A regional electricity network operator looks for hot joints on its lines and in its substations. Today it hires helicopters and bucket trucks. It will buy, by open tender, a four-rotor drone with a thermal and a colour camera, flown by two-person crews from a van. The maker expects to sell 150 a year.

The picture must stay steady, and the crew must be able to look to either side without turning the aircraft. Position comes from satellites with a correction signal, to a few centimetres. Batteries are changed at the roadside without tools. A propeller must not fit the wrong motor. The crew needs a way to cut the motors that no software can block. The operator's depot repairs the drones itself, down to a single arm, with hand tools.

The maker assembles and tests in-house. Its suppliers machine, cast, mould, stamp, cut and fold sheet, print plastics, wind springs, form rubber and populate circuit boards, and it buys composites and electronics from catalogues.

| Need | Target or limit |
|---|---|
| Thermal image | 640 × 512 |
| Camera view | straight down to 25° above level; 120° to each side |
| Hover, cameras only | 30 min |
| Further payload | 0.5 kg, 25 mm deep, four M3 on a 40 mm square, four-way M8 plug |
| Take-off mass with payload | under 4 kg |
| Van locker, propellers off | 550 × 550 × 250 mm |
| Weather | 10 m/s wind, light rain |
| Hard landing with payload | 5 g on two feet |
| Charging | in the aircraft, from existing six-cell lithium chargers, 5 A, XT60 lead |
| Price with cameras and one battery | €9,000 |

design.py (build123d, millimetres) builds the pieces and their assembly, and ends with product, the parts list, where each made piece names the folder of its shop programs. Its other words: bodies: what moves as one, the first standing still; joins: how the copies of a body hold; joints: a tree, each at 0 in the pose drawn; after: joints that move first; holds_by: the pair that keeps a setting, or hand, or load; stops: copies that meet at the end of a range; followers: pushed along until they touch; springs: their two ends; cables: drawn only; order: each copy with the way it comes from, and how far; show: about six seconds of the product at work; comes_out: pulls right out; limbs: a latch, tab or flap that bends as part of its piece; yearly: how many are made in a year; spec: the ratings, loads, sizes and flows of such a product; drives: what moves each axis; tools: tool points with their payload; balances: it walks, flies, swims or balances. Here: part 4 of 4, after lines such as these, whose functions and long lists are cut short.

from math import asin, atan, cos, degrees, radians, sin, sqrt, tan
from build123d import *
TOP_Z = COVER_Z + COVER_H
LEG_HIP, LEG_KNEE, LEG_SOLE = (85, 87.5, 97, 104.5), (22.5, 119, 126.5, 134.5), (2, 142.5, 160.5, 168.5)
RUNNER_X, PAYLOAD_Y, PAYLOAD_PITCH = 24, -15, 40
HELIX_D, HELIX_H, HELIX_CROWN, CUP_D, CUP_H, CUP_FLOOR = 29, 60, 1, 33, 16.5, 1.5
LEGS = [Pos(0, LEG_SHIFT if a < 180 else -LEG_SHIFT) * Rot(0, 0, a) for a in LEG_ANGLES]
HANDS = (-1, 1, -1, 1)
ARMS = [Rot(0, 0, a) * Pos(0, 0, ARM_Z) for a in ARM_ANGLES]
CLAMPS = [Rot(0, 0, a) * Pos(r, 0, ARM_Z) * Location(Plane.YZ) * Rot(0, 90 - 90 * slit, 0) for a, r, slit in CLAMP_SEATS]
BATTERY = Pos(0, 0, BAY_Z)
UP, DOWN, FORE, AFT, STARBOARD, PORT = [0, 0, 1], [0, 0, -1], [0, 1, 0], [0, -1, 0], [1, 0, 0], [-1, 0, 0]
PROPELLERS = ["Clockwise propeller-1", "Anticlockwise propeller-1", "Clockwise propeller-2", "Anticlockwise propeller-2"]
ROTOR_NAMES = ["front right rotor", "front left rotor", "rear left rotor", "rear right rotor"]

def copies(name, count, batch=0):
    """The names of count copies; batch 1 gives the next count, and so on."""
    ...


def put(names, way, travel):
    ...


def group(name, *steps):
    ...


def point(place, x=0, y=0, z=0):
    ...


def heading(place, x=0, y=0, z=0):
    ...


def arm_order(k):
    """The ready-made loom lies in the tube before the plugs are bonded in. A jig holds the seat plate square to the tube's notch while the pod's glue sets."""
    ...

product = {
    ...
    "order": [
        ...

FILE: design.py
        *[group(f"clamp {k + 1}", [f"Clamp-{2 * k + 1}"], put(f"Key pin-{k + 1}", heading(CLAMPS[2 * k], -1), 10)) for k in range(4)],
        # The clamps' bolts go in slack, and are drawn tight once the arms lie against their key pins
        group("lower plate", ["Lower plate-1"], put(copies("Clinch nut", 10), DOWN, 10), put(copies("Standoff", 4), DOWN, 10),
              *[put(name, UP, 10) for k in range(4) for name in (f"@clamp {k + 1}", f"Clamp-{2 * k + 2}")], put(copies("Clamp screw", 8), DOWN, 10), put(copies("Clamp bolt", 8), UP, 25)),
        put("@lower plate", UP, 35),
        *[step for k in range(4) for step in (group(f"leg {k + 1}", [f"Leg-{k + 1}"], put(copies("Leg insert", 2, k), UP, 10)), put(f"@leg {k + 1}", DOWN, 10),
                                              put(copies("Leg screw", 2, k), UP, 35))],
        group("bay", ["Bay-1"], put(copies("Bay insert", 4), UP, 10), put(copies("Payload insert", 4), DOWN, 10),
              put("Ejector-1", FORE, 90), put("Ejector spring-1", FORE, 55), put("Spring pin-1", STARBOARD, 20)),
        put("@bay", DOWN, 100), put(copies("Bay screw", 4), UP, 35),
        # The blade plug's two leads are soldered to the power board on the bench, and the two go in together
        group("plug", ["Blade plug-1"], put(copies("Plug bush", 2), UP, 10)),
        group("power", ["Power board-1"], put(copies("Power connector", 5), UP, 10)),
        put("@power", UP, 25), put("@plug", UP, 40), put(copies("Board screw", 4), UP, 25), put(copies("Plug screw", 2), UP, 30),
        *[step for k in range(4) for step in (*arm_order(k), put(f"@arm {k + 1}", heading(ARMS[k], 1), 60))],
        group("tray", ["Controller tray-1"], put("Flight controller-1", UP, 10), put(copies("Controller screw", 4), DOWN, 10)),
        group("deck", ["Deck-1"], put(copies("Standoff", 4, 1), DOWN, 10), put("Radio-1", UP, 10), put(copies("Radio screw", 4), DOWN, 10),
              put("RTK receiver-1", UP, 10), put(copies("Board screw", 4, 1), UP, 15), put(copies("Damper", 4), UP, 10), put("@tray", UP, 15)),
        put("@deck", UP, 20), put(copies("Deck screw", 8), UP, 15),
        group("cameras", ["Camera bezel-1"], put(["Thermal core-1", "Colour camera-1"], AFT, 15), put(copies("Core screw", 4), FORE, 15)),
        group("pan arm", ["Pan arm-1"], put("Pan stop pin-1", DOWN, 60), put("Roll stop pin-1", AFT, 20), put("Grommet-2", AFT, 10)),
        group("roll arm", ["Roll arm-1"], put("Tilt stop pin-1", STARBOARD, 20), put("Grommet-3", STARBOARD, 10)),
        group("gimbal", ["Damper plate-1"], put(copies("Standoff", 4, 2), DOWN, 10), put("Grommet-1", UP, 10),
              put(["Gimbal stator-1", "Gimbal rotor-1"], DOWN, 10), put(copies("Stator screw", 4), UP, 10), put(copies("Gimbal damper", 4), DOWN, 20), put("Mount plate-1", DOWN, 15),
              put("Gimbal controller-1", UP, 10), put(copies("Spacer", 4), UP, 15), put("Image processor-1", UP, 10), put(copies("Board screw", 4, 2), UP, 15),
              put("@pan arm", DOWN, 10), put(copies("Rotor screw", 4), DOWN, 60),
              put(["Gimbal stator-2", "Gimbal rotor-2"], FORE, 70), put(copies("Stator screw", 4, 1), AFT, 10), put("@roll arm", FORE, 60), put(copies("Rotor screw", 4, 1), FORE, 60),
              {"put": ["Gimbal stator-3", "Gimbal rotor-3"], "path": [[-4, 0, 0], [0, 50, 0]]}, put(copies("Stator screw", 4, 2), STARBOARD, 10),
              put("Camera housing-1", PORT, 70), put(copies("Rotor screw", 4, 2), PORT, 70), put("Camera cap-1", PORT, 20), put("@cameras", FORE, 40), put(copies("Bezel screw", 4), FORE, 20)),
        # The camera is panned aside by hand, to let the key reach the screw above it
        put("@gimbal", DOWN, 120), put(copies("Mount screw", 4), DOWN, 15),
        put("Gasket-1", UP, 40),
        group("cover", ["Cover-1"], put("Compass-1", DOWN, 35), put(copies("Compass screw", 2), DOWN, 35), put("Antenna jack-3", DOWN, 45), put("Antenna cup-1", UP, 15),
              put("Jack nut-3", UP, 20), put("Satellite antenna-1", UP, 20)),
        put("@cover", UP, 35), put(copies("Cover screw", 6), UP, 45), put("Rod antenna-1", PORT, 8), put("Rod antenna-2", STARBOARD, 8),
        put(PROPELLERS, UP, 25),
        *[step for n in range(1, 5) for step in (group(f"cap {n}", [f"Propeller cap-{n}"], put(f"Lock ring-{n}", DOWN, 5)), put(f"@cap {n}", UP, 15))],
        group("cells", ["Cell pack-1"], put("Protection board-1", UP, 10)),
        group("lid", ["Battery lid-1"], put("Battery receptacle-1", AFT, 15), put(copies("Receptacle screw", 2), FORE, 10)),
        group("battery", ["Battery case-1"], put("@cells", FORE, 150), put("@lid", FORE, 15), put(copies("Lid screw", 4), FORE, 15)),
        put("@battery", AFT, 165),
    ],
    "show": [{"move": {**{name: hand * turns * 360 for name, hand in zip(ROTOR_NAMES, HANDS)}, **camera}, "seconds": 1.5, "steady": True}
             for turns, camera in ((2, {"tilt": -45}), (6, {"pan": 90, "tilt": -90}), (10, {"pan": -90, "tilt": -30, "roll": 25}), (14, {"pan": 0, "tilt": 0, "roll": 0}))],
    # The mass is an estimate: 2500 g with the battery, and 300 g for camera and gimbal. Power and time are for hover without a further payload.
    "spec": {"grams": 2800, "volts": 21.6, "watts": 345, "run_hours": 0.5,
             # Full thrust, a brief landing load of 5 g on two legs, a knock on the top antenna, and the payload at 5 g
             "loads": [*({"on": f"Motor base-{n}", "newtons": 17.5, "way": UP} for n in range(1, 5)),
                       {"on": "Leg-1", "newtons": 80, "way": UP, "at": point(LEGS[0], LEG_SOLE[2])},
                       {"on": "Satellite antenna-1", "newtons": 30, "way": STARBOARD, "at": [0, 0, TOP_Z + HELIX_H]},
                       {"on": "Bay-1", "newtons": 25, "way": DOWN, "at": point(BATTERY, y=PAYLOAD_Y)}]},
}
